## Background
Municipal hygiene crews disinfect courtyards, market lanes and outdoor steps on foot, and walk in their own fog. They need a radio-controlled tracked fogging robot that one operator drives from outside the fog. The maker is a small builder of farm sprayers with two fitters. It will build 50 a year.

## Goals
- Carry 160 N of disinfectant (15.6 litres) in one fill and discharge it as fog within 40 minutes.
- Throw the fog at least 3 m, and raise the stream from level to at least 25°.
- Climb outdoor steps with 150 mm risers and a slope of 25° with a full tank, and stand still there without power.
- Travel at 3.5 km/h or more, and work for 2 hours on a charge in mixed duty.
- Have an emergency stop that a bystander can reach. It must stop all travel and all flow of liquid.
- Let no raw liquid run out if fog production fails.

## Constraints
- Stowed for transport: at most 1,900 mm long and 900 mm high without aerials. It must pass an 850 mm gate.
- At least 80 mm ground clearance, standing with a full tank.
- Dry mass at most 180 kg. It is craned into a van and lashed down.
- Outdoor use from −10 to 40 °C. Electrical equipment to IP65.
- 48 V, to suit the fleet's chargers. Continuous electrical load at most 1,850 W.
- The tank must be emptied and rinsed without taking it off.
- Build cost at most €12,000 each. Tooling that serves only this product at most €15,000 in total.

## Design

## What a full robot on 25° steps asks

I budget 150 kg dry. With 160 N of disinfectant and about 9 N of petrol, the robot weighs 1,640 N.

- Slope: 1,640 × sin 25° = 693 N. Rolling drag at 10% adds 149 N.
- Average wheel load: 1,640 / 6 = 273 N.
- Tank pressure: 0.4 bar on a 370 × 368 mm face is 5.4 kN.

## Where the big things go

| Choice | Taken | Alternative | Why it loses |
|---|---|---|---|
| Fog source | petrol pulse-jet | electric blower, about 1 kW | the track motors take 2 × 18 A × 48 V = 1,728 W of the 1,850 W, so it could not run while climbing |
| Track drives | right-angle gearboxes | inline gearmotors | motor and brake are 176 mm long; two pairs fill 352 of the hull's 368 mm before any gearbox |
| Aiming sideways | skid steering | turntable | it adds a driven axis for a turn the tracks already make |
| Liquid tank | behind the hull | on the deck | its middle would rise from about 425 to 540 mm, above the electronics |
| Cover | vacuum-formed | injection-moulded | a mould for an 842 × 378 mm cover would break the tooling limit |

The full tank hangs behind the rear wheels: 160 N × 0.38 m = 61 N m. The 17 kg battery therefore lies low and forward, and gives back 167 N × 0.30 m = 50 N m.

## Pulling, holding and turning

Eleven teeth on a 64 mm pitch give a 112 mm driving radius.

| Axis | Needs | Has |
|---|---|---|
| Each sprocket, 25° | 842 N × 0.112 m / 2 = 47 N m | 64 N m rated, 130 N m peak |
| Each sprocket, holding | 693 N × 0.112 m / 2 = 39 N m | 4 N m brake × 30 = 120 N m |
| Barrel elevation | about 15 kg with its centre an estimated 92 mm ahead of the pivot: 14 N m on the level; more facing downhill, to be worked out | 750 N × 32 mm = 24 N m |

At 100 rpm the track runs 100 × 11 × 64 mm = 70 m a minute, or 4.2 km/h.

The sprocket sits on a 25 mm shaft in two 6205 bearings, in a housing bolted to the hull. Track pull thus bypasses the gearbox. Peak pull is 130 / 0.112 = 1,160 N. With 500 N of set tension in each run, the sprocket load is 2.2 kN.

## Arms that keep the track on the step

A rigid frame would rest on whichever wheels meet a nosing. Six trailing arms give the rear and middle wheels 38 mm of lift and the front ones 32 mm. The springs have 5 mm wire, a 30 mm mean diameter and nine coils, so 25.5 N/mm. Preload of 10 mm carries 290 N at a rear wheel, so nearly the whole stroke is left for bumps. The price is almost no droop.

The idler and the front arm share one axle on a slide, which a screw draws forward. If the track jams at peak torque in reverse, the idler sees 2 × 1,660 N = 3.3 kN. Together with 1.2 kN from the front wheel, that puts about 410 MPa into the 20 mm axle at its shoulder. C45 would yield, so it is 42CrMo4.

## Raising the barrel

A self-locking actuator pulls a lever under the cradle. Its 20 mm stroke gives 0 to 30° in about 7 s.

A 100 N push down on the level muzzle makes 95 N m, nearly 3 kN at the actuator. Two noses on the mount, 0.8 mm under the fogger's base, take that knock once the actuator has given about 0.4 mm; what it bears until then is to be tested. They do nothing once the barrel is raised. A push could then break the actuator and drop the hot barrel, so one must be chosen that holds 1.5 × (95 + 14) N m / 32 mm = 5.1 kN at rest; it may be bulkier, so its room between the cheeks has to be worked out. That load puts about 500 MPa into the 10 mm clevis pin. C45 would yield, so it is 42CrMo4.

## A hot engine beside petrol and liquid

The engine is fixed at the nozzle. Over 915 mm, a 500 K rise lengthens it by 915 × 17 × 10⁻⁶ × 500 = 8 mm, so the chamber head slides in the rear lid. Two thin waists and a phenolic spacer keep heat from the carburettor. The petrol tank is vented and hangs outside the perforated guard, but only about 14 mm from it: its heat, and the carburettor's, must be measured and a shield added if needed.

Engine pressure drives the liquid through a 2 mm nozzle. Four hollow ties brace the tank's broad faces against the 5.4 kN; creep at 40 °C and the relief valve's 0.45 bar is to be worked out. A capped drain lets it be rinsed in its cage, but for a little that stays at the rear.

## Stopping and wiring

The stop button is in series with the contactor coil, both brakes and both fogger valves. A flame switch also shuts the valves when the engine stops firing. The button faces up beside the tank, about 610 mm above the ground.

The 48 V supply runs through an 80 A fuse, isolator and contactor. Petrol and disinfectant hoses never enter the hull. The tank's two hoses run in clips along the deck's left wall, with slack for elevation.

## How 50 a year are made

| Pieces | Material | Process | What it asks of the shape |
|---|---|---|---|
| Hull plates, mount cheeks | S235 | laser, folding; hull welded | flat blanks, threads tapped in the plate |
| Deck | ASA | vacuum forming | 5° draft, rounded edges |
| Lamp pods | PA12 | powder printing, painted | 4 mm walls, no tool |
| Wheels, sprockets, housings | 6061-T6 | turning; sprocket teeth milled | round sections from sawn billet |
| Arms, spring brackets, roller posts | 6061-T6 | milling | inside corners to the cutter's radius |
| Axles, pins, shafts | 42CrMo4, C45 | turning, zinc plating | shoulders and circlip grooves |
| Springs | spring steel | coiling, shot-peening | closed ends |
| Engine, jackets, guards | stainless 304 | tube, turning, laser, rolling, TIG | standard tube sizes |
| Tanks | HDPE | rotational moulding | even walls, large radii |
| Carburettor, needle, tap | 6061-T6, brass | turning, milling | threaded ports |

Tracks, motors, gearboxes, brakes, dampers, actuator, battery, drivers and solenoid valves are bought.

## Building and servicing it

1. Weld and coat the hull.
2. Lower in the gearmotors, push the drive axles in from outside and fit the sprockets, then add posts, stubs, slides, arms and the rear and middle wheels.
3. Wind the track on while idler, front wheel and rollers are off. Fit those with the slide drawn back, then tension.
4. Fit battery, electronics tray and deck.
5. Pin the mount together, set the fogger on it, then hang the tank and stop button.

A 152 mm screw-in lid in the deck lies over the fuses and six of the board's thirteen plugs; the other seven must be reached sideways. The nozzle unscrews for cleaning.

## Verdicts, and what I traded away

| Target | Verdict |
|---|---|
| 160 N, 15.6 litres | missed narrowly: it holds 15.6 litres to the brim, but about 0.2 stay below the suction hose; the tank must grow |
| Empty in 40 min | to be tested; at 0.2 bar with the barrel raised I estimate 0.6 l/min, 26 min |
| 3 m throw | to be tested |
| 25° elevation | met, 30° |
| Climbing the steps | missed: torque suffices at 25°, 47 against 64 N m, but the wheel span is too short; climbing to be tested once it is longer |
| Holding without power | brakes suffice, 120 against 39 N m; grip on the steps to be tested |
| 3.5 km/h | met, 4.2 |
| 2 h | to be tested; 1,920 Wh allows a mean of 960 W |
| Emergency stop; no raw liquid | provided; to be tested |
| Length, height stowed | height met, 772 of 900 mm; length 1,638 mm as drawn, to be checked again, as the longer tracks and hull have only 262 mm to grow |
| 850 mm gate | met, 760 mm |
| 80 mm clearance | met, about 100 mm standing |
| 180 kg | to be weighed; the pieces may add up to about 161 kg, which would raise the loads above by about 7% and leave 19 kg for the longer tracks and hull |
| Craning and lashing | four eyes, about 200 MPa in S355 with two carrying all and a factor of two, pulled straight up; slanting slings bend them more, to be worked out and tested |
| −10 to 40 °C, IP65 | to be tested; actuator, beacon, isolator, aerial mounts and fogger plug must yet be specified to IP65 |
| 48 V, 1,850 W | 48 V met; 1,850 W not shown: 1,728 W for the track motors and about 90 W at 24 V for the rest once the engine runs, about 1,830 W with the converter's losses; so near the limit, the load must be measured and the drivers' current capped |
| Rinsing in place | not fully: the tank leans 3° back, so a little stays behind the drain, which must move to its rear edge |
| €12,000, €15,000 tooling | not costed; folded and turned parts, one forming tool and two tank moulds serve them, all to be priced before release |

Weak spots:

- **Steps:** the wheels span 492 mm and the nosings lie 355 mm apart, so the robot at times rests on one edge and rocks back onto its rear track run, about 9° steeper. That takes 59 N m, or 70 at 180 kg dry, against 64 rated and 130 peak; how long the motors bear it must be worked out, and tipping tested. It could fall over backwards, so at 25° the flat run must reach at least 355 mm both behind and ahead of the point plumb below the centre of gravity, with the tank full or empty, which takes over 2 × 355 = 710 mm. Tracks and hull get longer and turning harder, and it must come down steps backwards, or it could pitch over its nose.
- **Springs:** they reach about 900 MPa at full bump; their fatigue life must be worked out, and more coils drawn if it is short.
- **Full power:** continuous load at 1,850 W empties the battery in about an hour.
- **Muzzle:** it leads the tracks by 491 mm and needs room in turns. It could strike or burn a bystander. Turning on the spot at full speed, it would swing at about 3.6 m/s, so the control board must cap the turning rate at 30° a second, about 0.5 m/s at the muzzle; trials must show whether that is slow enough. The guard runs to the muzzle's end, as one that ended just past the nozzle would leave 244 mm bare. The mouth and the guard's front ring, which bears on the muzzle, can still burn, so a shield that stays cool must be drawn for them.
- **Bumps:** with all wheels fully up, clearance falls to about 60 mm.

## Short track run, loose barrel: not yet redrawn

The model that follows still has the short wheel span, the 750 N actuator, the tank that is slightly too small, with its drain too far forward, and no cool shield at the muzzle. All of these hold up its release, and so do the trials of the turning cap.

design.py (build123d, millimetres) builds the pieces and their assembly, and ends with product, the parts list, where each made piece names the folder of its shop programs. Its other words: bodies: what moves as one, the first standing still; joins: how the copies of a body hold; joints: a tree, each at 0 in the pose drawn; stops: copies that meet at the end of a range; loops: pins that close a linkage; couples: gears, screws, belts and cables; rolls: how it runs on the floor; springs: their two ends; cables: drawn only; order: each copy with the way it comes from, and how far; show: about six seconds of the product at work; along: threaded on before the wire is fixed; bends: pressed aside as the other moves; carries: the load of its use; yearly: how many are made in a year; spec: the ratings, loads, sizes and flows of such a product; drives: what moves each axis; tools: tool points with their payload. Part 1 of 5:

FILE: design.py
"""Tracked disinfection fogging robot: a sprung crawler chassis that carries a pulse-jet fogger on an elevating mount."""

import contextlib
import functools
import math

from build123d import *


# x runs forward from the sprockets' axis, z up from the ground; a size named _Y counts outward from the middle.
RIGHT, LEFT = -1, 1
PITCH = {3: 0.5, 4: 0.7, 5: 0.8, 6: 1, 8: 1.25, 10: 1.5}  # ISO coarse threads
CLEAR = {3: 3.4, 4: 4.5, 5: 5.5, 6: 6.6, 8: 9, 10: 11}  # ISO 273 clearance holes
LEAD = 0.5  # lead-in chamfer
PRESS = 0.04  # interference of a pin in its reamed hole
TIGHT = 0.02  # a bearing's seat, N7, or a dowel's hole under its size
RUN = 0.04  # play of a journal in its bush
END_PLAY = 0.2
SQUEEZED = 2 / 3  # what is left of a foam's thickness when it is fitted
CLINCH = {3: (4.2, 6.3, 1.5), 4: (5.4, 7.9, 2), 5: (6.4, 8.7, 2), 6: (8.7, 11, 4)}  # clinch nuts: shank and hole, body, height
WELD_NUT_PILOT = 12.5  # DIN 929, M10
HOSE_BORE, UNION_L = {5: 3, 6: 4, 8: 6}, 12  # hoses for petrol, air and disinfectant; a union nut clamps each end on a spigot of its bore


def toward(start, length, degrees):
    return start[0] + length * math.cos(math.radians(degrees)), start[1] + length * math.sin(math.radians(degrees))


def heading(start, end):
    return math.degrees(math.atan2(end[1] - start[1], end[0] - start[0]))


def turned_about(point, centre, degrees):
    return toward(centre, math.dist(point, centre), heading(centre, point) + degrees)


# Track
TRACK_Y, TRACK_W = 305, 150
TRACK_LINKS, BELT_T, LUG_H = 36, 12, 13
LUG_ROOT, LUG_TOP = 36, 22
HORN_H, HORN_ROOT, HORN_TIP = 27, 18, 7
HORN_W, HORN_OFFSET = 12, 19
POCKET_L, POCKET_W = 40, 22  # holes for the sprocket's teeth

# Wheels
ROAD_D, IDLER_D, ROLLER_D = 110, 140, 80
ROAD_Z = ROAD_D / 2 + BELT_T + LUG_H
ROAD_WHEELS = [(234, ROAD_Z), (470, ROAD_Z), (726, ROAD_Z)]
SPROCKET, IDLER, ROLLERS = (0, 170), (831, 194), [(258, 295), (538, 295)]
WHEEL_W, WHEEL_DISC, HORN_ROOM = 100, 22, 28
WHEEL_Y = TRACK_Y - WHEEL_W / 2
RIM_W, RIM_STEP, CAP_SEAT_D, CAP_SEAT = 7, 1.5, 72, 94
BEARINGS = {"6001": (12, 28, 8, 17.1), "6203": (17, 40, 12, 24.4), "6205": (25, 52, 15, 33.6)}  # ISO 15: bore, outside, width, over the inner ring
BEARING_IN, BEARING_OUT, AXLE_END = 2, 90, 93  # along a wheel, from its inner face
CIRCLIPS = {8: (7.6, 0.8, 3.2), 10: (9.6, 1, 3.3), 12: (11.5, 1, 3.3), 17: (16.2, 1, 3.8), 20: (19, 1.2, 4)}  # DIN 471: groove, thickness, lugs
CAP_D, CAP_T, CAP_PCD, CAP_PILOT, CAP_SPIGOT, CAP_THREAD = 64, 5, 52, 40, 2, 9

# Sprocket and drive
TEETH, TOOTH_PHASE, ROOT_R, TIP_R, TOOTH_ROOT, TOOTH_TIP, SPROCKET_T = 11, 5, 106, 122, 34, 12, 18
WEB_R, WEB_STEP, COLLAR_D, COLLAR_H, HUB_D = 75, 3, 84, 3, 58
WINDOWS, WINDOW_R, WINDOW_L, WINDOW_W, WINDOW_PHASE = 6, 59, 36, 20, 11
HUB_IN, HUB_OUT, HUB_WELL_D, HUB_WELL = 26, 20, 34, 9  # from the teeth's middle
SPROCKET_CAP_D, SPROCKET_CAP_PCD = 54, 43
END_WASHER_D, END_WASHER_T = 32, 4
SHAFT_D, SHAFT_COLLAR_D, SLEEVE_D, SHAFT_IN_Y = 25, 31, 30, 100
SHAFT_SEAT_D, SHAFT_END_D = SHAFT_D + 0.01, SHAFT_D - 0.02  # k6 under the bearings, g6 in gearbox and sprocket
KEY_L, KEY_W, KEY_H, KEY_SINK, KEY_HUB = 32, 8, 7, 4, 3.3  # DIN 6885 A
KEYS_Y = (138, 296)
HOUSING_D, HOUSING_L, HOUSING_FLANGE, HOUSING_FLANGE_T, HOUSING_PCD = 66, 78, 108, 10, 85
HOUSING_PILOT, HOUSING_SPIGOT, HOUSING_SHOULDER = 62, 9, 66
SEAL_D, SEAL_W = 47, 7  # DIN 3760, 30 x 47 x 7
RING_GROOVE_D, RING_GROOVE_W, RING_GROOVE_DEPTH = 100.4, 2.8, 1.5  # for an O-ring 98 x 2, outside the screws
BONDED_SEAL_T, DECK_SEAL_T = 1, 2  # sealing washers under their heads, and under the deck at the pedestal's screws
GEARBOX_W, GEARBOX_R, GEARBOX_NOSE, RATIO = 92, 52, 85, 30
MOTOR_D, MOTOR_L, MOTOR_FLANGE, MOTOR_PCD, MOTOR_PILOT, BRAKE_PCD, BRAKE_L = 86, 140, 90, 100, 70, 72, 36

# Hull
HULL_Y, SIDE_T, BELLY_T, BELLY_R, FRAME_T = 190, 6, 3, 4, 6
INNER_Y = HULL_Y - SIDE_T
FLOOR_Z, HULL_TOP = 100, 300
WALL_TOP = HULL_TOP - FRAME_T
REAR_X, REAR_LEAN, CHIN_X, NOSE_X, NOSE_Z = -54, 3, 750, 852, 150
REAR_TOP_X = REAR_X - (WALL_TOP - FLOOR_Z) * math.tan(math.radians(REAR_LEAN))
TUB = [(REAR_TOP_X, WALL_TOP), (REAR_X, FLOOR_Z), (CHIN_X, FLOOR_Z), (NOSE_X, NOSE_Z), (NOSE_X, WALL_TOP)]
HATCH_X, HATCH_Y = (-5, 725), 145
LEDGE_Y = 155  # screws of tray and bridge
ANGLE, ANGLE_T = 40, 6  # cross members
REAR_FITTINGS = {"isolator": (-40, 70, 22.5), "socket": (35, 70, 24.5), "breather": (0, 112, 12.5), "drain": (0, 24, 12.5)}  # y, height on the rear wall, hole
LIFT_EYES = [(20, 262), (705, 298)]  # bend of each lifting eye, to crane the robot and lash it down
LIFT_EYE_W, LIFT_EYE_T, LIFT_EYE_LEGS, LIFT_EYE_LEAN, LIFT_EYE_HOLE = 36, 5, (30, 42), 45, 16
LIFT_EYE_SCREWS = [(-9, -21), (9, -21)]

# Suspension
ARM_L, ARM_ANGLE, ARM_W, ARM_T, ARM_Y = 105, 45, 36, 17, 236
ARM_HUB_D, ARM_HUB_L, ARM_HUB_WELL, ARM_END_D = 66, 53, 7, 48
FRONT_ARM_W, FRONT_HUB_D, FRONT_HUB_IN = 48, 40, 19
FRONT_ARM_L = math.dist(IDLER, ROAD_WHEELS[2])
PIVOTS = [toward(wheel, ARM_L, ARM_ANGLE) for wheel in ROAD_WHEELS[:2]] + [IDLER]
EAR_R, EAR_ANGLE, EAR_D = 33, 45, 24  # a shock's eye on the arm, from the wheel's axis
AXLE_SEAT, AXLE_HEAD_D, AXLE_HEAD_T, AXLE_BOSS_D = 18, 26, 3, 24
BUSH_D, BUSH_OD, BUSH_L, BUSH_FLANGE, BUSH_T = 20, 26, 15, 32, 3  # ISO 2795
STUB_FLANGE, STUB_FLANGE_T, STUB_PCD, STUB_PILOT, STUB_BODY = 62, 8, 48, 20, 32
STUB_GROOVE_D = 30.4  # for an O-ring 28 x 2
SHOCK_L, SHOCK_LEANS, SHOCK_STROKE = 150, (24, 24, 31), 36
EYE_D, EYE_PIN, EYE_W = 20, 12, 12
EYE_CHAMFER = 1.5  # the eye passes through the core of the spring collar's thread
EYE_SEAT, EYE_COLLAR_D, EYE_COLLAR_T = 16, 17, 2  # a shock's pin is pressed in so deep, up to its collar
BUMP_D, BUMP_L = 22, 16  # on the damper's rod: the last 8 mm of the stroke squeeze it to half
SHOCK_Y = ARM_Y - EYE_COLLAR_T - EYE_W / 2
LOWER_EYES = [toward(wheel, EAR_R, heading(wheel, pivot) + EAR_ANGLE) for wheel, pivot in zip(ROAD_WHEELS, PIVOTS)]
UPPER_EYES = [toward(eye, SHOCK_L, 90 + lean) for eye, lean in zip(LOWER_EYES, SHOCK_LEANS)]
SPRING_D, SPRING_WIRE, SPRING_COILS, SPRING_FREE, SPRING_L, SPRING_SEAT = 35, 5, 9, 116, 106, 21
COLLAR_OD, COLLAR_T, COLLAR_THREAD = 36, 8, 24
BRACKET_X, BRACKET_Z, BRACKET_T = (-46, -12), (-48, 16), 44  # upright, from the shock's upper eye
BRACKET_FOOT_X, BRACKET_FOOT_H, FOOT_T, BRACKET_EAR_D = (-56, 6), 18, 8, 24
BRACKET_SCREWS = [(-46, -57), (-4, -57), (-29, 2)]
POST_W, POST_T, POST_DROP, POST_FOOT_W, POST_FOOT_H, POST_SEAT = 40, 24, 89, 56, 18, 14
POST_SCREWS = [(-19, -98), (19, -98), (0, -27)]
ROLLER_AXLE_D = 20

# Track tensioner
SLIDE_ANGLE, SLIDE_TRAVEL, CLAMP_BACK = -10, 30, 84
TAKE_UP = 6  # of the travel, this much lies ahead, for a track that has stretched
SLIDE_T, SLIDE_TAIL, SLIDE_NOSE, SLIDE_HEAD_W, SLIDE_TAIL_W = 12 - END_PLAY, 102, 50, 116, 44
GUIDE_X, GUIDE_OFFSET, GUIDE_SLOT, GUIDE_WASHER_T = -12, 44, 10.4, 2  # two M10 bolts guide the slide and clamp it beside the axle
CLAMP_D, CLAMP_STEM_D, CLAMP_STEM, CLAMP_L = 66, 34, 14, 25
CLAMP_FLATS, CLAMP_STUD = 30, 22  # the clamp is turned by a spanner between hull and track, with its cap on
LUG_X, LUG_L, LUG_W, LUG_T, LUG_SCREWS = 70, 14, 42, 18, 26

# Deck
GASKET_T, DECK_T, DECK_SHEET, DECK_DRAFT, DECK_EDGE, DECK_ROOT = 3, 3, 4, 5, 18, 3
DECK_Z = HULL_TOP + GASKET_T * SQUEEZED
DECK_SHOULDER_D, DECK_HOLE = 7, 8.5  # DIN 923 screws set the gasket's squeeze, and the deck can grow in the sun
DECK_X, DECK_Y, DECK_CORNERS, DECK_FLANGE = (-30, 770), 168, (35, 60), 21
HUMP_TOP, HUMP_X, DECK_TOP, DECK_BLEND = 403, (100, 146), 356, 40
BROW_X, BROW_DROP, BROW_R = 680, 13, 400  # the nose falls by BROW_DROP degrees
DECK_SCREW_Y = DECK_Y + DECK_FLANGE / 2
DECK_SCREWS = [(x, side * DECK_SCREW_Y) for x in range(10, 701, 115) for side in (RIGHT, LEFT)]
DECK_SCREWS += [(x, side * 105) for x in (DECK_X[0] - DECK_FLANGE / 2, DECK_X[1] + DECK_FLANGE / 2) for side in (RIGHT, LEFT)]
GLANDS, GLAND_HOLE = [(336, -96), (336, -126)], 16.5
PORT, PORT_HOLE, PORT_FLANGE, PORT_CLEAR, PORT_T, PORT_DEPTH = (275, 10), 166, 203, 152, 3, 12  # a screw-in lid over the fuses and the board's plugs
HOSE_CLIPS_X, HOSE_CLIP_Z, HOSE_CLIP_T, HOSE_LANES = (60, 220, 380), 324, 1.5, {8: -5.5, 6: 5.5}  # both tank hoses run outside, along the deck's left wall
PEDESTAL_X, PEDESTAL_TOP, PEDESTAL_Y, PEDESTAL_T, PEDESTAL_SLOPE = (-56, 36), 508, 60, 2, 70
PEDESTAL_CHIN, PEDESTAL_HEEL, PEDESTAL_FOOT_X, PEDESTAL_FOOT = 428, (-25, -14), (2, 70), 24
PEDESTAL_SCREWS = [(x, side * (PEDESTAL_Y + 14)) for x in (14, 58) for side in (RIGHT, LEFT)]
PEDESTAL_VENT, PEDESTAL_GLAND = (-28, 469), (sum(PEDESTAL_FOOT_X) / 2, 0)
BEACON_X, BEACON_D, BEACON_H = -11, 68, 77
AERIAL_X, AERIAL_Y, AERIAL_L, AERIAL_RAKE = 14, 122, 775, 2
POD_X, POD_Y, POD_TOP, POD_SKIRT, POD_R, POD_WALL = (772, 850), 125, 356, 275, 12, 4
POD_BEVEL, POD_FOOT, POD_SCREWS = (23, 45), (48, 21, 5), [(812, 114), (838, 114)]  # it stands clear of the deck's flange, on a foot at its inner side
LAMP_Y, LAMP_Z, LAMP_LEAD_X = 160, 326, 802
LAMP_L = 32  # its barrel is threaded to the end

# Battery and electrics
BATTERY_X, BATTERY_W, BATTERY_H, PAD_T = (385, 685), 270, 160, 6
BATTERY_Z = FLOOR_Z + BELLY_T + PAD_T * SQUEEZED
BATTERY_PLAY, SIDE_ANGLE_L = 2, 100  # the cross members and two side angles form the pack's tray
STRAP_Y, STRAP_W, STRAP_T, STRAP_FOOT = 70, 40, 3, 20
TRAY_X, TRAY_Z, TRAY_T, TRAY_SCREWS = (15, 370), 243, 3, (45, 340)
TRAY_WINDOW = (105, 0, 120, 44)
UNITS = {  # middle on the tray, and the spacing of its screws
    "right driver": ((105, -88), (140, 70)), "left driver": ((105, 88), (140, 70)), "converter": ((240, 92), (88, 0)),
    "contactor": ((330, 92), (0, 62)), "fuse": ((318, 18), (76, 0)), "receiver": ((228, 12), (64, 0)),
    "fuse box": ((318, -11), (64, 0)), "diode": ((318, 43), (64, 0)), "precharge": ((228, 45), (68, 0))}
BOARD, BOARD_SIZE, BOARD_HOLES, BOARD_T, STANDOFF = (278, -78), (150, 100), (140, 90), 1.6, 8
PLUGS = {  # middle of each socket on the control board
    "supply": (-56, 39), "stop": (-36, 39), "contactor": (-20, 39), "right brake": (-2, 39), "left brake": (16, 39), "fogger": (46, 39),
    "right driver": (-54, -41), "left driver": (-36, -41), "receiver": (-19, -41), "beacon": (-3, -41), "right lamp": (11, -41), "left lamp": (25, -41), "actuator": (50, -41)}

# Elevating mount
MOUNT_X, MOUNT_T, MOUNT_GAP, MOUNT_FOOT = (441, 538), 4, 33.2, 42
MOUNT_Z = DECK_TOP + PAD_T * SQUEEZED
ELEVATION, ELEVATION_RANGE, TRUNNION, CLEVIS = (472, 446), 30, (525, 414), (425, 414)
MOUNT_TOP, MOUNT_SHOULDER, MOUNT_WINDOW = 458, 432, (489, 408, 34, 42)
REST_L, REST_GAP = 16, 0.8  # a nose under the fogger's base takes a knock on the barrel off the actuator
MOUNT_POST_X, MOUNT_POST_Y = (455, 524), 60
MOUNT_POSTS = [(x, side * MOUNT_POST_Y) for x in MOUNT_POST_X for side in (RIGHT, LEFT)]
BRIDGE_X, BRIDGE_T, BRIDGE_Y, MOUNT_POST_D, MOUNT_SEAT_D = (410, 570), 6, 163, 18, 28
BRIDGE_SCREWS = [(x, side * LEDGE_Y) for x in (BRIDGE_X[0] + 10, BRIDGE_X[1] - 10) for side in (RIGHT, LEFT)]
CHEEK_T, CHEEK_Y, CHEEK_CHIN, CHEEK_SCREWS = 12, 24, 437, (452, 526)
CHEEK_TAB_X, CHEEK_TAB_L, CHEEK_TAB_H, TAB_PLAY = 479, 20, 3, 0.4  # a tab locates each cradle cheek in a slot of the base
ACTUATOR_NECK, ACTUATOR_TAIL, ACTUATOR_D, ACTUATOR_GLAND, ACTUATOR_STROKE = 27.6, 180, 46, 73, 20

# Fogger
BORE_Z = 611  # the barrel's axis
BASE_X, BASE_Z, BASE_T, BASE_Y, BASE_LIP, BASE_TAB = (352, 617), 461, 4, 50.2, 17, (24, 33)
BASE_TOP = BASE_Z + BASE_T
SADDLES, SADDLE_T, SADDLE_W, SADDLE_NECK, SADDLE_SHOULDER, SADDLE_SCREW_Z = (362, 607), 8, 100, 56, 519, 484
SADDLE_WINDOW, SADDLE_HOLES, SADDLE_LOW_HOLE = (36, 482, 532), (33, 508), (30, 474)
BOX_X, BOX_Y, BOX_TOP, BOX_T, LID_DROP, LID_OVER = (370, 599), 46, 512, 1.5, 12, 2  # the lid lifts clear of the box before it meets the guard
LID_UNDER = BOX_TOP + GASKET_T * SQUEEZED
BOX_UNITS = {"igniter": ((415, 0), (0, 60)), "air pump": ((504, 0), (0, 70))}  # no petrol enters this box
BOX_GLANDS, BOX_GLAND_Z = {"ignition": 415, "air": 443, "signals": 471, "liquid valve": 545}, 488.5  # in its left wall
BOX_INLET, BOX_VENT, BOX_EARTH, LID_SCREWS = (581, -26), (578, 20), (382, -28), (429, 540)
GUARD_X, GUARD_D, GUARD_T, GUARD_WRAP = (199, 746), 172, 1, 319
MESH, MESH_PITCH, MESH_START, MESH_COLUMNS, MESH_ROWS, MESH_ANGLE = 12, 17.5, 222, 30, 27, 11.25
PLUG_CELL, PLUG_WINDOW, HOSE_CELL, GROMMET_D = (2, 0), 46, (3, 2), 12  # column and row from the top: a window for the plug's spanner, a hole for the pump's hose
SMALL_GUARD_END, SMALL_GUARD_D, SMALL_ROWS, SMALL_COLUMNS, NOZZLE_X = 1417, 74, 13, (-14, 23), 1152  # it ends with the muzzle; columns count back from the nozzle
GUARD_PLATE_T, GUARD_RING_T, TIE_X = 3, 3, 1056
JACKET_X, JACKET_D, JACKET_T, LID_T = (278, 622), 140, 1, 2
INNER_JACKET_X, INNER_JACKET_D, TUBE_T, SPIDER_T = (305, 520), 88.9, 1.5, 3
BARREL_END, BARREL_D, MUZZLE_X, MUZZLE_D = 1385, 50, (1355, 1417), 55
NECK_X, NECK_D, INTAKE_D, PLUG_X, PLUG_SEAT = 237, 46, 18, 255, 17
WAIST_D, WAISTS = 24, ((267, 277), (290, 296))  # two thin necks keep the chamber's heat from the carburettor
INSULATOR_T = 5  # and so does a spacer under its flange
CHAMBER_X, CHAMBER_D, CONE_END, RESONATOR_END, RESONATOR_D = (300, 410), 63.5, 490, 1230, 28
NOZZLE_BLOCK_T, NOZZLE_SEAT, NOZZLE_TIP, NOZZLE_HOLE, JET_D, BLOCK_ARMS = 15, 22, 7.5, 15, 2, (30, 150)
BANJO_D, BANJO_L, BANJO_RING_T, BANJO_SEAT_D = 12, 29, 1, 13
PIPE_D, PIPE_WALL, PIPE_DROP = 6, 1, 47
SPIGOT_L, SPIGOT_IN, SPIGOT_SOCKET, PIPE_SOCKET = 16, 8, 10, 6  # the pipe slides in the tap as the barrel grows with the heat
TAP_X, TAP_SIZE, TAP_L, TAP_PLUG_D, TAP_KNOB_D, TAP_KNOB, TAP_WAY = 685, 24, 36, 10, 16, (36, 54), 4
TAP_LEVER_D, TAP_LEVER_L, TAP_LEVER_DROP, TAP_TURN = 5, 45, 46, 90
TAP_PIN_D, TAP_PIN_DROP, TAP_LUG_H, TAP_LUG_R = 3, 15, 6, 8  # a cross pin meets a lug at both ends of the quarter turn
VALVE_X = 643
CARB_L, CARB_PCD, VALVE_CAP_T = 47, 38, 8
CARB_X = NECK_X - INSULATOR_T - CARB_L
CARB_GROOVE_D = 24  # for an O-ring 22 x 2
CARB_ROOM, CARB_THROAT, CARB_JET, CARB_PORT, CARB_FLAT = 30, 12, 29, 8, 21
DIAPHRAGM_D, DIAPHRAGM_T, AIR_HOLES, AIR_HOLE_D, AIR_HOLE_R = 26, 0.5, 8, 5, 9
PUMP_X, PUMP_Z, PUMP_D, PUMP_GRIP, PUMP_STROKE, PUMP_BRACKET_T = (351, 637), 745, 30, (682, 763), 150, 15
WIRE_D, WIRE_START, WIRE_BEND, WIRE_CHAMFER, WIRE_LEGS = 4, 985, 10, 0.5, ((45, 0), (90, 13), (112, 38))  # length and slope of each leg
STAY_L, STAY_H, STAY_W = 32, 24, 4  # from the large guard's front down to the small one

# Petrol tank: it is vented, and the engine sucks from it. It hangs beside the guard, on the left
FUEL_TANK = [(157, 556), (165, 527), (276, 476), (319, 476), (319, 556)]
FUEL_Y, FUEL_TANK_W, FUEL_WALL, FUEL_R, FUEL_RIDGE = 155, 150, 4, 7, 2
FUEL_TOP, FUEL_FLOOR = FUEL_TANK[0][1] + FUEL_RIDGE, FUEL_TANK[2][1] - FUEL_RIDGE + FUEL_WALL
FUEL_NECK_X, NECK_THREAD, NECK_H, NECK_HOLE, NECK_FLANGE = 185, 32, 16, 28, 38  # the liquid tank's drain has the same neck
FUEL_OUTLET_X, FUEL_VENT_X, PICK_UP_X = 240, 301, 297  # a weight takes the suction hose to the lowest corner; the vent is highest when the barrel rises
FUEL_STRAP_Y, FUEL_STRAP_W, FUEL_STRAP_T, FUEL_STRAP_HOOK, FUEL_TIE_X, FUEL_TIE_W = 50, 24, 3, 30, 284, 9
OUTRIGGER_T, OUTRIGGER_Z, OUTRIGGER_FOOT = 5, (497, 519), (21, 47)
OUTRIGGER_X = SADDLES[0] - SADDLE_T / 2 - OUTRIGGER_T
FUEL_VALVE = {"fuel valve": ((0, 0), (0, 70))}  # in the open air, on the outrigger

# Liquid tank: heights count up the hull's rear wall, depths back from it
TANK_W = 370
TANK_DEPTH, TANK_LOW, TANK_HIGH, TANK_R, TANK_WALL = 138, 146, 514, 25, 5
TIE_PITCH, TIE_MOUTH, TIE_WAIST, TIE_R = 124, 34, 22, 8  # four hollow ties hold the broad faces against 0.4 bar
TANK_NECK_D, TANK_NECK_H, TANK_FILLER = 51, 24, 46
TANK_OUTLET, TANK_INLET, TANK_INLET_ANGLE = (68, 178), 96, 30  # the pressure inlet stands on the round of the top edge
TANK_DRAIN, DRAIN_ROOM = 50, 54  # it is emptied and rinsed in its cage, through a hole in the floor
CARRIER_T, CARRIER_Y, CARRIER_LOW, CARRIER_HIGH, CARRIER_LIP = 3, 214, 124, 460, 20
CARRIER_BOLTS = [(side * 175, high) for side in (RIGHT, LEFT) for high in (136, 180)]
CAGE_T, CAGE_TOP, CAGE_BAND, CAGE_FLANGE, CAGE_FLOOR_T = 1.5, 460, 22, 22, 2
CAGE_Y = TANK_W / 2 + 1
CAGE_SCREWS = [(side * (CAGE_Y + 13), high) for side in (RIGHT, LEFT) for high in (170, 305, 440)]

# Emergency stop: beside the tank's top, on the left, with nothing over it
STOP_BUTTON, STOP_SHELF, STOP_BRACKET_T, STOP_SHELF_SIZE = (-52, 255), 420, 3, 80
STOP_BOX, STOP_BOX_H, STOP_BASE_H, STOP_WALL, STOP_SCREWS = 68, 53, 27, 2.5, (54, 40)
STOP_BOLTS = CAGE_SCREWS[-2:]

LOW = (Align.CENTER, Align.CENTER, Align.MIN)
HIGH = (Align.CENTER, Align.CENTER, Align.MAX)
CUT = Mode.SUBTRACT


def half(*corners):
    """Half a section through the z axis. A corner is (diameter, z), or (diameter, z, chamfer)."""
    with BuildSketch(Plane.XZ) as section:
        Polygon(*[(c[0] / 2, c[1]) for c in corners], align=None)
        for d, z, size in [c for c in corners if len(c) == 3]:
            chamfer(section.vertices().sort_by_distance((d / 2, z))[0], size)
    return section.sketch


def outline(corners, plane=Plane.XY):
    """A polygon. A corner is (x, y), or (x, y, radius)."""
    with BuildSketch(plane) as shape:
        Polygon(*[c[:2] for c in corners], align=None)
        for x, y, radius in [c for c in corners if len(c) == 3 and c[2]]:
            fillet(shape.vertices().sort_by_distance((x, y))[0], radius)
    return shape.sketch


def beside(line, gap, closed=False):
    """The corners of a line that runs a gap to the left of the given one."""
    corners = []
    for i, point in enumerate(line):
        before = heading(line[i - 1], point) if i or closed else heading(point, line[1])
        after = heading(point, line[(i + 1) % len(line)]) if i < len(line) - 1 or closed else before
        turn = (after - before + 180) % 360 - 180
        corners.append((*toward(point, gap / math.cos(math.radians(turn / 2)), before + turn / 2 + 90), turn))
    return corners


def folded(line, thickness, radius, plane):
    """The section of a folded sheet whose metal lies to the left of the line."""
    inner = beside(line, thickness)
    near = [(*p, turn and radius + thickness * (turn > 0)) for p, (_, _, turn) in zip(line, inner)]
    far = [(x, y, turn and radius + thickness * (turn < 0)) for x, y, turn in inner]
    return outline(near + far[::-1], plane)


def tapped(size, depth):
    """A blind tapped hole down from z = 0, with the room that its tap needs."""
    core, floor = size - PITCH[size], -depth - 2 * PITCH[size]
    with BuildPart() as hole:
        revolve(half((0, 0), (size, 0), (size, -depth), (core, -depth), (core, floor), (0, floor - 0.3 * core)), Axis.Z)
    return hole.part


def groove(shaft, at):
    """The corners of a circlip's groove that begins at z = at."""
    floor, thickness, _ = CIRCLIPS[shaft]
    return [(shaft, at), (floor, at), (floor, at + thickness + 0.1), (shaft, at + thickness + 0.1)]


def circle_of(count, diameter, start=45, centre=(0, 0)):
    return [toward(centre, diameter / 2, start + k * 360 / count) for k in range(count)]


def spread(centre, spacing):
    return sorted({(centre[0] + i * spacing[0] / 2, centre[1] + j * spacing[1] / 2) for i in (-1, 1) for j in (-1, 1)})


def on_slide(along, across=0):
    return turned_about((IDLER[0] + along, IDLER[1] + across), IDLER, SLIDE_ANGLE)


def facing(origin, z, x=None):
    """A place whose z axis points along z."""
    return Plane(origin, x_dir=x or ((0, 1, 0) if abs(z[0]) > 0.5 else (1, 0, 0)), z_dir=z).location


def tube(outside, wall, length):
    with BuildPart() as piece:
        Cylinder(outside / 2, length, align=LOW)
        Hole(outside / 2 - wall)
    return piece.part


REAR_WALL = Pos(REAR_X, 0, FLOOR_Z) * Rot(0, -REAR_LEAN, 0)  # z runs up the rear wall's outer face


# ---------------------------------------------------------------- hull and deck

def side_plate_threads():
    """Where the running gear and the lifting eyes are screwed to a side plate, all M6."""
    brackets = [(eye[0] + x, eye[1] + z) for eye in UPPER_EYES for x, z in BRACKET_SCREWS]
    posts = [(roller[0] + x, roller[1] + z) for roller in ROLLERS for x, z in POST_SCREWS]
    stubs = [spot for pivot in PIVOTS[:2] for spot in circle_of(4, STUB_PCD, centre=pivot)]
    lug = [on_slide(LUG_X, way * LUG_SCREWS / 2) for way in (-1, 1)]
    eyes = [(eye[0] + x, eye[1] + z) for eye in LIFT_EYES for x, z in LIFT_EYE_SCREWS]
    return brackets + posts + stubs + lug + eyes


SLIDE_BOLTS = [(-CLAMP_BACK, 0), (GUIDE_X, -GUIDE_OFFSET), (GUIDE_X, GUIDE_OFFSET)]


def make_side_plate():
    with BuildPart() as plate:
        with BuildSketch():
            add(outline([TUB[0], *[(*corner, BELLY_R + BELLY_T) for corner in TUB[1:-1]], TUB[-1]]))
            with Locations(Location(on_slide(LUG_X + LUG_L / 2), SLIDE_ANGLE)):  # ear for the tension lug
                RectangleRounded(LUG_X + LUG_L / 2, LUG_W + 6, 4, align=(Align.MAX, Align.CENTER))
            with Locations(Location(on_slide(LUG_X - LUG_L / 2), SLIDE_ANGLE)):  # room for the tension screw's nut
                RectangleRounded(8, 14, 2, align=(Align.MAX, Align.CENTER), mode=CUT)
        extrude(amount=SIDE_T)
        with Locations(SPROCKET):
            Hole(HOUSING_PILOT / 2 + 0.15)
            with PolarLocations(HOUSING_PCD / 2, 4, 45):
                Hole(CLEAR[8] / 2)
        with Locations(*PIVOTS[:2]):
            Hole(STUB_PILOT / 2)
        with Locations(*[on_slide(*bolt) for bolt in SLIDE_BOLTS]):
            Hole(WELD_NUT_PILOT / 2)
        with Locations(*side_plate_threads()):
            Hole(6 / 2)
    return plate.part


def make_belly():
    with BuildPart() as belly:
        extrude(folded(TUB, BELLY_T, BELLY_R, Plane.XZ), INNER_Y, both=True)
        for y, high, hole in [*REAR_FITTINGS.values(), *[(*bolt, CLINCH[6][0]) for bolt in CARRIER_BOLTS]]:
            with Locations(REAR_WALL * facing((0, y, high), (1, 0, 0))):
                Cylinder(hole / 2, 4 * BELLY_T, mode=CUT)
    return belly.part


def make_top_frame():
    with BuildPart() as frame:
        with BuildSketch():
            with Locations(((REAR_TOP_X + 0.5 + NOSE_X) / 2, 0)):
                Rectangle(NOSE_X - REAR_TOP_X - 0.5, 2 * HULL_Y)
            with Locations((sum(HATCH_X) / 2, 0)):
                RectangleRounded(HATCH_X[1] - HATCH_X[0], 2 * HATCH_Y, 15, mode=CUT)
        extrude(amount=FRAME_T)
        with Locations(*DECK_SCREWS, *[(x, side * y) for x, y in (*POD_SCREWS, *[(x, LEDGE_Y) for x in TRAY_SCREWS]) for side in (RIGHT, LEFT)]):
            Hole(5 / 2)
        with Locations(*BRIDGE_SCREWS):
            Hole(6 / 2)
        with Locations((LAMP_LEAD_X, LAMP_Y), (LAMP_LEAD_X, -LAMP_Y)):
            Hole(GROMMET_D / 2)
    return frame.part


ANGLE_CORNERS = [(0, 0), (ANGLE, 0), (ANGLE, ANGLE_T), (ANGLE_T, ANGLE_T), (ANGLE_T, ANGLE), (0, ANGLE)]


def make_cross_member():
    with BuildPart() as member:
        extrude(outline(ANGLE_CORNERS, Plane.XZ), INNER_Y, both=True)
        with Locations((STRAP_FOOT, STRAP_Y), (STRAP_FOOT, -STRAP_Y)):
            Hole(6 / 2)
    return member.part


def make_side_angle():  # holds the battery sideways
    with BuildPart() as angle:
        extrude(outline(ANGLE_CORNERS, Plane.XZ), SIDE_ANGLE_L / 2, both=True)
    return angle.part


def make_lifting_eye():
    foot, ear = LIFT_EYE_LEGS
    with BuildPart() as eye:
        extrude(folded([(-foot, 0), (0, 0), toward((0, 0), ear, LIFT_EYE_LEAN)], LIFT_EYE_T, LIFT_EYE_T, Plane.YZ), LIFT_EYE_W / 2, both=True)
        fillet(eye.edges().filter_by(lambda e: abs(e.length - LIFT_EYE_T) < 0.01 and e.center().Y > 0), 10)
        with Locations(*LIFT_EYE_SCREWS):
            Hole(CLEAR[6] / 2)
        with Locations(Rot(LIFT_EYE_LEAN, 0, 0) * Pos(0, ear - LIFT_EYE_HOLE, 0)):
            Cylinder(LIFT_EYE_HOLE / 2, 3 * LIFT_EYE_T, mode=CUT)
    return eye.part


def deck_plan(grow, z):
    (rear, front), (small, large), y = DECK_X, DECK_CORNERS, DECK_Y + grow
    corners = [(rear - grow, -y, small + grow), (front + grow, -y, large + grow), (front + grow, y, large + grow), (rear - grow, y, small + grow)]
    return outline(corners, Plane.XY.offset(z))


@functools.cache
def deck_body(inset, flange):
    """The deck as a solid on a slab, inset from its outer skin."""
    foot, lean = DECK_Z + DECK_T - inset, math.radians(DECK_DRAFT)
    brow = toward((BROW_X, DECK_TOP), 150, -BROW_DROP)
    crown = beside([brow, (BROW_X, DECK_TOP), (HUMP_X[1], DECK_TOP), (HUMP_X[0], HUMP_TOP), (DECK_X[0] - 20, HUMP_TOP)], inset)
    radii = (0, BROW_R - inset, DECK_BLEND + inset, DECK_BLEND - inset, 0)
    sky = [(x, z, r) for (x, z, _), r in zip(crown, radii)] + [(crown[-1][0], HUMP_TOP + 50), (crown[0][0], HUMP_TOP + 50)]
    with BuildPart() as body:
        extrude(deck_plan(inset * (math.tan(lean) - 1 / math.cos(lean)), foot), HUMP_TOP + 10 - foot, taper=DECK_DRAFT)
        extrude(outline(sky, Plane.XZ), HULL_Y, both=True, mode=CUT)
        walls = body.faces().filter_by(lambda f: abs(f.normal_at().Z - math.sin(lean)) < 0.01)
        fillet([e for e in body.edges() if e.bounding_box().min.Z > foot + 1 and sum(e in w.edges() for w in walls) == 1], DECK_EDGE - inset)
        extrude(deck_plan(flange, foot), -DECK_T)
        slab = body.faces().filter_by(Plane.XY).filter_by_position(Axis.Z, foot - 0.1, foot + 0.1)[0]
        fillet(slab.inner_wires()[0].edges(), DECK_ROOT + inset)
    return body.part


def make_deck():
    with BuildPart() as deck:
        add(deck_body(0, DECK_FLANGE))
        add(deck_body(DECK_T, DECK_FLANGE + 10), mode=CUT)
        for spots, hole in ((DECK_SCREWS, DECK_HOLE), (PEDESTAL_SCREWS, CLEAR[5]), (MOUNT_POSTS, MOUNT_POST_D + 2), ([*GLANDS, PEDESTAL_GLAND], GLAND_HOLE),
                            ([(AERIAL_X, AERIAL_Y), (AERIAL_X, -AERIAL_Y)], 12.5), ([PORT], PORT_HOLE)):
            with Locations(*[(x, y, DECK_TOP) for x, y in spots]):
                Cylinder(hole / 2, 120, mode=CUT)
    return deck.part


def make_deck_gasket():
    with BuildPart() as gasket:
        extrude(deck_plan(DECK_FLANGE, 0), GASKET_T)
        extrude(deck_plan(0, 0), GASKET_T, mode=CUT)
        with Locations(*DECK_SCREWS):
            Hole(DECK_SHOULDER_D / 2)
    return gasket.part


def make_pedestal():
    (rear, front), t, y = PEDESTAL_X, PEDESTAL_T, PEDESTAL_Y
    toe = (front + (PEDESTAL_TOP - HUMP_TOP) / math.tan(math.radians(PEDESTAL_SLOPE)), HUMP_TOP)
    flat = (rear + 2 * t, front - 2 * t * math.tan(math.radians(PEDESTAL_SLOPE / 2)))
    hat = [(y + PEDESTAL_FOOT, HUMP_TOP + t), (y, HUMP_TOP + t), (y, PEDESTAL_TOP), (-y, PEDESTAL_TOP), (-y, HUMP_TOP + t), (-y - PEDESTAL_FOOT, HUMP_TOP + t)]
    knee, ankle = PEDESTAL_TOP - 2 * t, HUMP_TOP + 2 * t
    flank = [(flat[0], PEDESTAL_TOP), (flat[0], knee), (rear, knee - 2 * t), (rear, PEDESTAL_CHIN), (PEDESTAL_HEEL[0], PEDESTAL_CHIN, 4), (PEDESTAL_HEEL[1], ankle + t),
             (PEDESTAL_FOOT_X[0], ankle + t), (PEDESTAL_FOOT_X[0], HUMP_TOP), (PEDESTAL_FOOT_X[1], HUMP_TOP), (PEDESTAL_FOOT_X[1], ankle + t),
             toward(toe, 4 * t, 180 - PEDESTAL_SLOPE), toward((front, PEDESTAL_TOP), 4 * t, -PEDESTAL_SLOPE), (flat[1], knee), (flat[1], PEDESTAL_TOP)]
    with BuildPart() as pedestal:
        extrude(folded(hat, t, t, Plane.YZ), 100, both=True)
        extrude(outline(flank, Plane.XZ), 100, both=True, mode=Mode.INTERSECT)
        ends = [toward(toe, t, 180 - PEDESTAL_SLOPE), (front, PEDESTAL_TOP), (rear, PEDESTAL_TOP), (rear, PEDESTAL_CHIN)]
        extrude(folded(ends, t, t, Plane.XZ), y - 2 * t, both=True)
        with Locations(*[(*spot, HUMP_TOP) for spot in PEDESTAL_SCREWS]):
            Cylinder(CLEAR[5] / 2, 4 * t, mode=CUT)
        with Locations((BEACON_X, 0, PEDESTAL_TOP)):
            Cylinder(12.5 / 2, 4 * t, mode=CUT)
        with Locations(facing((PEDESTAL_VENT[0], -y, PEDESTAL_VENT[1]), (0, -1, 0))):
            Cylinder(8 / 2, 4 * t, mode=CUT)
    return pedestal.part


def make_left_lamp_pod():
    (rear, front), outer, (long, wide, thick) = POD_X, HULL_Y + POD_WALL, POD_FOOT
    plan = [(rear + POD_BEVEL[0], POD_Y), (front, POD_Y), (front, outer), (rear, outer), (rear, POD_Y + POD_BEVEL[1])]
    with BuildPart() as pod:
        extrude(outline(plan, Plane.XY.offset(POD_SKIRT)), POD_TOP - POD_SKIRT)
        fillet(pod.edges().group_by(Axis.Z)[-1], POD_R)
        fillet(pod.edges().filter_by(lambda e: e.bounding_box().size.Z > 1), 3)
        room = extrude(outline([corner[:2] for corner in beside(plan, POD_WALL, True)], Plane.XY.offset(POD_SKIRT)), POD_TOP - POD_SKIRT - POD_WALL, mode=Mode.PRIVATE)
        add(room.fillet(POD_R - POD_WALL, room.edges().group_by(Axis.Z)[-1]), mode=CUT)
        with Locations(((rear + front) / 2, 0, HULL_TOP)):  # it sits on the hull's corner, and its skirt hangs beside it
            Box(200, 2 * HULL_Y, 50, align=HIGH, mode=CUT)
        with BuildSketch(Plane.XY.offset(HULL_TOP)):
            with Locations((sum(x for x, _ in POD_SCREWS) / 2 - 1, POD_Y + POD_WALL)):
                RectangleRounded(long, wide + POD_WALL, 3, align=(Align.CENTER, Align.MAX))
            with Locations(*POD_SCREWS):
                Circle(CLEAR[5] / 2, mode=CUT)
        extrude(amount=thick)
        with Locations(facing((front, LAMP_Y, LAMP_Z), (1, 0, 0))):
            Cylinder(22.5 / 2, 3 * POD_WALL, mode=CUT)
    return pod.part


def make_right_lamp_pod():
    return mirror(make_left_lamp_pod(), Plane.XZ)


def make_battery_pad():
    with BuildPart() as pad:
        with BuildSketch():
            RectangleRounded(BATTERY_X[1] - BATTERY_X[0] - 10, STRAP_W, 10)
        extrude(amount=PAD_T)
    return pad.part


def make_battery_strap():
    x, high = (BATTERY_X[1] - BATTERY_X[0]) / 2 + BATTERY_PLAY, PAD_T * SQUEEZED + BATTERY_H - ANGLE
    with BuildPart() as strap:
        line = [(-x - STRAP_FOOT - 10, 0), (-x, 0), (-x, high), (x, high), (x, 0), (x + STRAP_FOOT + 10, 0)]
        extrude(folded(line, STRAP_T, STRAP_T, Plane.XZ), STRAP_W / 2, both=True)
        with Locations((x + STRAP_FOOT, 0), (-x - STRAP_FOOT, 0)):
            Hole(CLEAR[6] / 2)
    return strap.part


def make_electronics_tray():
    wall, floor = HATCH_Y - 3, TRAY_Z - TRAY_T
    line = [(-BRIDGE_Y, HULL_TOP), (-wall, HULL_TOP), (-wall, floor), (wall, floor), (wall, HULL_TOP), (BRIDGE_Y, HULL_TOP)]
    with BuildPart() as tray:
        extrude(folded(line, TRAY_T, TRAY_T, Plane.YZ.offset(TRAY_X[0])), TRAY_X[1] - TRAY_X[0])
        with BuildSketch(Plane.XY.offset(floor)):
            with Locations(TRAY_WINDOW[:2]):
                SlotOverall(*TRAY_WINDOW[2:])
            with Locations(*[spot for unit in UNITS.values() for spot in spread(*unit)]):
                Circle(CLINCH[4][0] / 2)
            with Locations(*spread(BOARD, BOARD_HOLES)):
                Circle(CLINCH[3][0] / 2)
            with Locations(*[(x, side * LEDGE_Y) for x in TRAY_SCREWS for side in (RIGHT, LEFT)]):
                Circle(CLEAR[5] / 2 + 0.25)
        extrude(amount=HULL_TOP, mode=CUT)
    return tray.part


def make_control_board():
    with BuildPart() as board:
        with BuildSketch():
            Rectangle(*BOARD_SIZE)
            with GridLocations(*BOARD_HOLES, 2, 2):
                Circle(3.2 / 2, mode=CUT)
        extrude(amount=BOARD_T)
    return board.part


# ---------------------------------------------------------------- drive

SHAFT_COLLAR = (END_PLAY - HOUSING_SPIGOT + BEARINGS["6205"][2], HOUSING_SHOULDER - BEARINGS["6205"][2])  # from the hull's side
SHAFT_END = TRACK_Y + HUB_OUT - HUB_WELL - 1 - HULL_Y


def make_bearing_housing():
    bore, back = BEARINGS["6205"][1] - TIGHT, -HOUSING_SPIGOT
    with BuildPart() as housing:
        revolve(half((bore, back, 1), (HOUSING_PILOT - 0.05, back, 1), (HOUSING_PILOT - 0.05, 0), (HOUSING_FLANGE, 0, LEAD), (HOUSING_FLANGE, HOUSING_FLANGE_T, 1),
                     (HOUSING_D, HOUSING_FLANGE_T), (HOUSING_D, HOUSING_L, 1.5), (SEAL_D, HOUSING_L, 1), (SEAL_D, HOUSING_L - SEAL_W - 1),
                     (SEAL_D - 3, HOUSING_L - SEAL_W - 1), (SEAL_D - 3, HOUSING_SHOULDER), (bore, HOUSING_SHOULDER)), Axis.Z)
        with BuildSketch():
            Circle((RING_GROOVE_D + RING_GROOVE_W) / 2)
            Circle((RING_GROOVE_D - RING_GROOVE_W) / 2, mode=CUT)
        extrude(amount=RING_GROOVE_DEPTH, mode=CUT)
        with PolarLocations(HOUSING_PCD / 2, 4, 45):
            Hole(CLEAR[8] / 2)
    return housing.part


def make_drive_shaft():
    start, (low, high), width = SHAFT_IN_Y - HULL_Y, SHAFT_COLLAR, BEARINGS["6205"][2]
    with BuildPart() as shaft:
        revolve(half((0, start), (SHAFT_END_D, start, 1), (SHAFT_END_D, low - width - 1), (SHAFT_SEAT_D, low - width), (SHAFT_SEAT_D, low), (SHAFT_COLLAR_D, low, LEAD), (SHAFT_COLLAR_D, high, LEAD),
                     (SHAFT_SEAT_D, high), (SHAFT_SEAT_D, high + width), (SHAFT_END_D, high + width + 1), (SHAFT_END_D, SHAFT_END, 1), (0, SHAFT_END)), Axis.Z)
        with BuildSketch(Plane.YZ.offset(SHAFT_D / 2 - KEY_SINK)):
            with Locations(*[(0, y - HULL_Y) for y in KEYS_Y]):
                SlotOverall(KEY_L, KEY_W - TIGHT, rotation=90)
        extrude(amount=KEY_SINK, mode=CUT)
        with Locations((0, 0, SHAFT_END)):
            add(tapped(8, 24), mode=CUT)
    return shaft.part


def make_seal_sleeve():
    length = TRACK_Y - HUB_IN - HULL_Y - HOUSING_SHOULDER
    with BuildPart() as sleeve:
        revolve(half((SHAFT_D + 0.05, 0, 0.3), (SLEEVE_D, 0, 1), (SLEEVE_D, length, 1), (SHAFT_D + 0.05, length, 0.3)), Axis.Z)
    return sleeve.part


def make_end_washer():
    with BuildPart() as washer:
        revolve(half((CLEAR[8], 0), (END_WASHER_D, 0), (END_WASHER_D, END_WASHER_T, LEAD), (CLEAR[8], END_WASHER_T)), Axis.Z)
    return washer.part


def make_sprocket():
    face, flank = SPROCKET_T / 2, math.sqrt(ROOT_R**2 - (TOOTH_ROOT / 2) ** 2)
    with BuildPart() as sprocket:
        with BuildSketch() as teeth:
            Circle(ROOT_R)
            with PolarLocations(0, TEETH):
                Polygon((flank, -TOOTH_ROOT / 2), (TIP_R, -TOOTH_TIP / 2), (TIP_R, TOOTH_TIP / 2), (flank, TOOTH_ROOT / 2), align=None)
            fillet(teeth.vertices().filter_by(lambda v: math.hypot(v.X, v.Y) > TIP_R - 1), 4)
            fillet(teeth.vertices().filter_by(lambda v: math.hypot(v.X, v.Y) < ROOT_R + 0.1), 6.5)
            with PolarLocations(WINDOW_R, WINDOWS, WINDOW_PHASE):
                SlotOverall(WINDOW_L, WINDOW_W, rotation=90, mode=CUT)
        extrude(amount=face, both=True)
        with Locations((0, 0, face)):
            Cylinder(WEB_R, WEB_STEP, align=HIGH, mode=CUT)
        revolve(half((0, -HUB_IN), (HUB_D, -HUB_IN), (HUB_D, 0), (COLLAR_D, 0), (COLLAR_D, face + COLLAR_H), (HUB_D, face + COLLAR_H), (HUB_D, HUB_OUT), (0, HUB_OUT)), Axis.Z)
        revolve(half((0, -HUB_IN), (SHAFT_D + 2 * LEAD, -HUB_IN), (SHAFT_D, LEAD - HUB_IN), (SHAFT_D, HUB_OUT - HUB_WELL), (HUB_WELL_D, HUB_OUT - HUB_WELL), (HUB_WELL_D, HUB_OUT), (0, HUB_OUT)), Axis.Z, mode=CUT)
        Box(SHAFT_D / 2 + KEY_HUB, KEY_W, 2 * HUB_IN, align=(Align.MIN, Align.CENTER, Align.CENTER), mode=CUT)
        with Locations(*[(*spot, HUB_OUT) for spot in circle_of(4, SPROCKET_CAP_PCD)]):
            add(tapped(4, CAP_THREAD), mode=CUT)
    return sprocket.part


def cap(diameter, screws, pilot):
    with BuildPart() as lid:
        revolve(half((0, 0), (pilot - 8, 0), (pilot - 8, -CAP_SPIGOT), (pilot - 0.1, -CAP_SPIGOT, LEAD), (pilot - 0.1, 0), (diameter, 0, 0.3), (diameter, CAP_T, 1.2), (0, CAP_T)), Axis.Z)
        with PolarLocations(screws / 2, 4, 45):
            Hole(CLEAR[4] / 2)
    return lid.part


def make_hub_cap():
    return cap(CAP_D, CAP_PCD, CAP_PILOT)


def make_sprocket_cap():
    return cap(SPROCKET_CAP_D, SPROCKET_CAP_PCD, HUB_WELL_D)


# ---------------------------------------------------------------- wheels and suspension

def wheel(diameter, bearing):
    """A twin wheel: the track's horns run in its waist."""
    bore, outside, width, _ = BEARINGS[bearing]
    waist, inner, outer, seat, relief = diameter - 2 * HORN_ROOM, BEARING_IN + width, BEARING_OUT - width, outside - TIGHT, outside - 6
    rim = [(diameter - 2 * RIM_W, WHEEL_W, LEAD), (diameter - 2 * RIM_W, WHEEL_W - RIM_STEP), (CAP_SEAT_D, WHEEL_W - RIM_STEP, LEAD)] if diameter > ROLLER_D else [(CAP_SEAT_D, WHEEL_W, LEAD)]
    mouth = [(seat, CAP_SEAT, LEAD)] if outside == CAP_PILOT else [(CAP_PILOT, CAP_SEAT, LEAD), (CAP_PILOT, CAP_SEAT - CAP_SPIGOT - 0.5), (seat, CAP_SEAT - CAP_SPIGOT - 0.5, LEAD)]
    core = [] if relief + 8 < waist else [(relief, outer - 1), (bore + 2, outer - 1), (bore + 2, inner + 1), (relief, inner + 1)]
    with BuildPart() as piece:
        revolve(half((seat, 0, LEAD), (diameter, 0, 1.5), (diameter, WHEEL_DISC), (waist, WHEEL_DISC), (waist, WHEEL_W - WHEEL_DISC), (diameter, WHEEL_W - WHEEL_DISC),
                     (diameter, WHEEL_W, 1.5), *rim, (CAP_SEAT_D, CAP_SEAT), *mouth, (seat, outer), (relief, outer), *core, (relief, inner), (seat, inner)), Axis.Z)
        with Locations(*[(*spot, CAP_SEAT) for spot in circle_of(4, CAP_PCD)]):
            add(tapped(4, CAP_THREAD), mode=CUT)
    return piece.part


def make_road_wheel():
    return wheel(ROAD_D, "6203")


def make_idler():
    return wheel(IDLER_D, "6203")


def make_carrier_roller():
    return wheel(ROLLER_D, "6001")


def journal(diameter, face):
    """The end of an axle that carries a wheel whose inner face is at z = face."""
    return [*groove(diameter, face + BEARING_OUT + 0.1), (diameter, face + AXLE_END, LEAD), (0, face + AXLE_END)]


def make_wheel_axle():
    face, seat, bore = WHEEL_Y - ARM_Y, AXLE_SEAT + PRESS, BEARINGS["6203"][0]
    with BuildPart() as axle:
        revolve(half((0, -AXLE_HEAD_T), (AXLE_HEAD_D, -AXLE_HEAD_T, LEAD), (AXLE_HEAD_D, 0), (seat, 0), (seat, face), (bore, face + 1.5), *journal(bore, face)), Axis.Z)
    return axle.part

def make_roller_axle():
    face, seat, bore = WHEEL_Y - HULL_Y - POST_T, POST_SEAT + PRESS, BEARINGS["6001"][0]
    with BuildPart() as axle:
        revolve(half((0, 2 - POST_T), (seat, 2 - POST_T, 1), (seat, 0), (ROLLER_AXLE_D, 0), (ROLLER_AXLE_D, face + BEARING_IN, 1.5), (bore, face + BEARING_IN), *journal(bore, face)), Axis.Z)
    return axle.part


def make_pivot_stub():
    shoulder, clip, pin = ARM_Y - BUSH_T - END_PLAY / 2 - HULL_Y, ARM_Y + ARM_HUB_L - ARM_HUB_WELL + BUSH_T + END_PLAY / 2 - HULL_Y, BUSH_D - RUN
    with BuildPart() as stub:
        revolve(half((0, 1 - SIDE_T), (STUB_PILOT - 0.05, 1 - SIDE_T, LEAD), (STUB_PILOT - 0.05, 0), (STUB_FLANGE, 0, LEAD), (STUB_FLANGE, STUB_FLANGE_T, LEAD), (STUB_BODY, STUB_FLANGE_T),
                     (STUB_BODY, shoulder, LEAD), (pin, shoulder), *[(min(d, pin), z) for d, z in groove(BUSH_D, clip)], (pin, clip + 3.3, LEAD), (0, clip + 3.3)), Axis.Z)
        with BuildSketch():
            Circle((STUB_GROOVE_D + RING_GROOVE_W) / 2)
            Circle((STUB_GROOVE_D - RING_GROOVE_W) / 2, mode=CUT)
        extrude(amount=RING_GROOVE_DEPTH, mode=CUT)
        with PolarLocations(STUB_PCD / 2, 4, 45):
            Hole(CLEAR[6] / 2)
    return stub.part


IDLER_FLANGE_T = ARM_Y - FRONT_HUB_IN - BUSH_T - END_PLAY / 2 - HULL_Y - SLIDE_T
IDLER_SCREW_GRIP = 5


def make_idler_axle():
    root = HULL_Y + SLIDE_T
    face, clip, pin, bore = WHEEL_Y - root, ARM_Y + ARM_T + END_PLAY / 2 - root, BUSH_D - RUN, BEARINGS["6203"][0]
    with BuildPart() as axle:
        revolve(half((0, 1 - SIDE_T), (STUB_PILOT - 0.05, 1 - SIDE_T, LEAD), (STUB_PILOT - 0.05, 0), (STUB_FLANGE, 0, LEAD), (STUB_FLANGE, IDLER_SCREW_GRIP, LEAD), (STUB_BODY, IDLER_SCREW_GRIP),
                     (STUB_BODY, IDLER_FLANGE_T, LEAD), (pin, IDLER_FLANGE_T),
                     *[(min(d, pin), z) for d, z in groove(BUSH_D, clip)], (pin, face + BEARING_IN, 0.3), (bore, face + BEARING_IN), *journal(bore, face)), Axis.Z)
        with PolarLocations(STUB_PCD / 2, 4, 45):
            Hole(CLEAR[6] / 2)
    return axle.part


def arm_web(length, width, hub):
    """An arm's flat part, with its pivot at the origin and an ear for the shock on either side, so that it serves left and right."""
    ears = [toward((length, 0), EAR_R, 180 + way * EAR_ANGLE) for way in (-1, 1)]
    with BuildPart() as web:
        with BuildSketch():
            Circle(hub / 2)
            Rectangle(length, width, align=(Align.MIN, Align.CENTER))
            with Locations((length, 0)):
                Circle(ARM_END_D / 2)
            for ear in ears:
                SlotCenterPoint(((ear[0] + length) / 2, ear[1] / 2), ear, EAR_D)
            offset(amount=6.5)  # out and in again: the inside corners take the cutter's radius
            offset(amount=-6.5)
        extrude(amount=ARM_T)
        with Locations((length, 0, 0)):
            Cylinder(AXLE_BOSS_D / 2, WHEEL_Y + BEARING_IN - ARM_Y, align=LOW)
            Hole(AXLE_SEAT / 2)
            Cone(AXLE_SEAT / 2 + LEAD, AXLE_SEAT / 2, LEAD, align=LOW, mode=CUT)
        with Locations(*ears):
            Hole(EYE_PIN / 2)
    return web.part


def make_swing_arm():
    well = ARM_HUB_L - ARM_HUB_WELL
    with BuildPart() as arm:
        add(arm_web(ARM_L, ARM_W, ARM_HUB_D))
        Cylinder(ARM_HUB_D / 2, ARM_HUB_L, align=LOW, rotation=(0, 0, 180))
        revolve(half((0, 0), (BUSH_OD + 2 * LEAD, 0), (BUSH_OD, LEAD), (BUSH_OD, well - LEAD), (BUSH_OD + 2 * LEAD, well), (CAP_PILOT, well), (CAP_PILOT, ARM_HUB_L), (0, ARM_HUB_L)), Axis.Z, mode=CUT)
        with Locations(*[(*spot, ARM_HUB_L) for spot in circle_of(4, CAP_PCD, 0)]):
            add(tapped(4, CAP_THREAD), mode=CUT)
    return arm.part


def make_front_arm():
    well = ARM_T - BUSH_T
    with BuildPart() as arm:
        add(arm_web(FRONT_ARM_L, FRONT_ARM_W, FRONT_ARM_W))
        Cylinder(FRONT_HUB_D / 2, FRONT_HUB_IN, align=HIGH)
        revolve(half((0, -FRONT_HUB_IN), (BUSH_OD + 2 * LEAD, -FRONT_HUB_IN), (BUSH_OD, LEAD - FRONT_HUB_IN), (BUSH_OD, well - LEAD), (BUSH_OD + 2 * LEAD, well), (BUSH_FLANGE + 1, well), (BUSH_FLANGE + 1, ARM_T), (0, ARM_T)), Axis.Z, mode=CUT)
    return arm.part


def make_roller_post():
    side, foot, low = POST_W / 2, POST_FOOT_W / 2, -POST_DROP - POST_FOOT_H
    with BuildPart() as post:
        extrude(outline([(-foot, low, 3), (foot, low, 3), (foot, -POST_DROP, 3), (side, -POST_DROP, 4.5), (side, 0), (-side, 0), (-side, -POST_DROP, 4.5), (-foot, -POST_DROP, 3)]), FOOT_T)
        extrude(outline([(-side, -POST_DROP + 1, 4), (side, -POST_DROP + 1, 4), (side, 0), (-side, 0)]), POST_T)
        Cylinder(side, POST_T, align=LOW)
        Hole(POST_SEAT / 2)
        with Locations(*POST_SCREWS):
            Hole(CLEAR[6] / 2)
        with Locations((*POST_SCREWS[2], FOOT_T)):
            Cylinder(12 / 2, POST_T, align=LOW, mode=CUT)
    return post.part


def make_right_spring_bracket():
    (rear, front), (low, top), (heel, toe), ear = BRACKET_X, BRACKET_Z, BRACKET_FOOT_X, BRACKET_EAR_D / 2
    sole, reach = low - BRACKET_FOOT_H, SHOCK_Y - EYE_W / 2 - EYE_COLLAR_T - HULL_Y
    with BuildPart() as bracket:
        extrude(outline([(heel, sole, 3), (toe, sole, 3), (toe, low, 3), (front, low, 6.5), (front, 0), (rear, 0), (rear, low, 6.5), (heel, low, 3)]), FOOT_T)
        extrude(outline([(rear, low + 1, 4), (front, low + 1, 4), (front, -ear, 6.5), (0, -ear), toward((0, 0), ear, 74), (front - 1, top), (rear, top, 4)]), reach)
        Cylinder(ear, reach, align=LOW)
        extrude(outline([(rear, low + 1, 4), (front, low + 1, 4), (front, top, 3), (rear, top, 4)]), BRACKET_T)
        Hole(EYE_PIN / 2)
        with Locations(*BRACKET_SCREWS):
            Hole(CLEAR[6] / 2)
        with Locations((*BRACKET_SCREWS[2], FOOT_T)):
            Cylinder(12 / 2, BRACKET_T, align=LOW, mode=CUT)
    return bracket.part


def make_left_spring_bracket():
    return mirror(make_right_spring_bracket(), Plane.XZ)


def make_shock_pin():
    seat, pin, clip = EYE_PIN + 1.5 * TIGHT, EYE_PIN - RUN, EYE_COLLAR_T + EYE_W
    with BuildPart() as stub:
        revolve(half((0, -EYE_SEAT), (seat, -EYE_SEAT, 1), (seat, 0), (EYE_COLLAR_D, 0), (EYE_COLLAR_D, EYE_COLLAR_T), (pin, EYE_COLLAR_T),
                     *[(min(d, pin), z) for d, z in groove(EYE_PIN, clip)], (pin, clip + 3, LEAD), (0, clip + 3)), Axis.Z)
    return stub.part


def make_spring():
    return tube(SPRING_D, SPRING_WIRE, SPRING_L)


def make_spring_collar():
    with BuildPart() as collar:
        revolve(half((COLLAR_THREAD, 0), (COLLAR_OD, 0, LEAD), (COLLAR_OD, COLLAR_T, LEAD), (COLLAR_THREAD, COLLAR_T)), Axis.Z)
        with Locations(facing((0, 0, COLLAR_T / 2), (1, 0, 0))):  # locking screw
            Cylinder(4 / 2, COLLAR_OD, align=LOW, mode=CUT)
    return collar.part
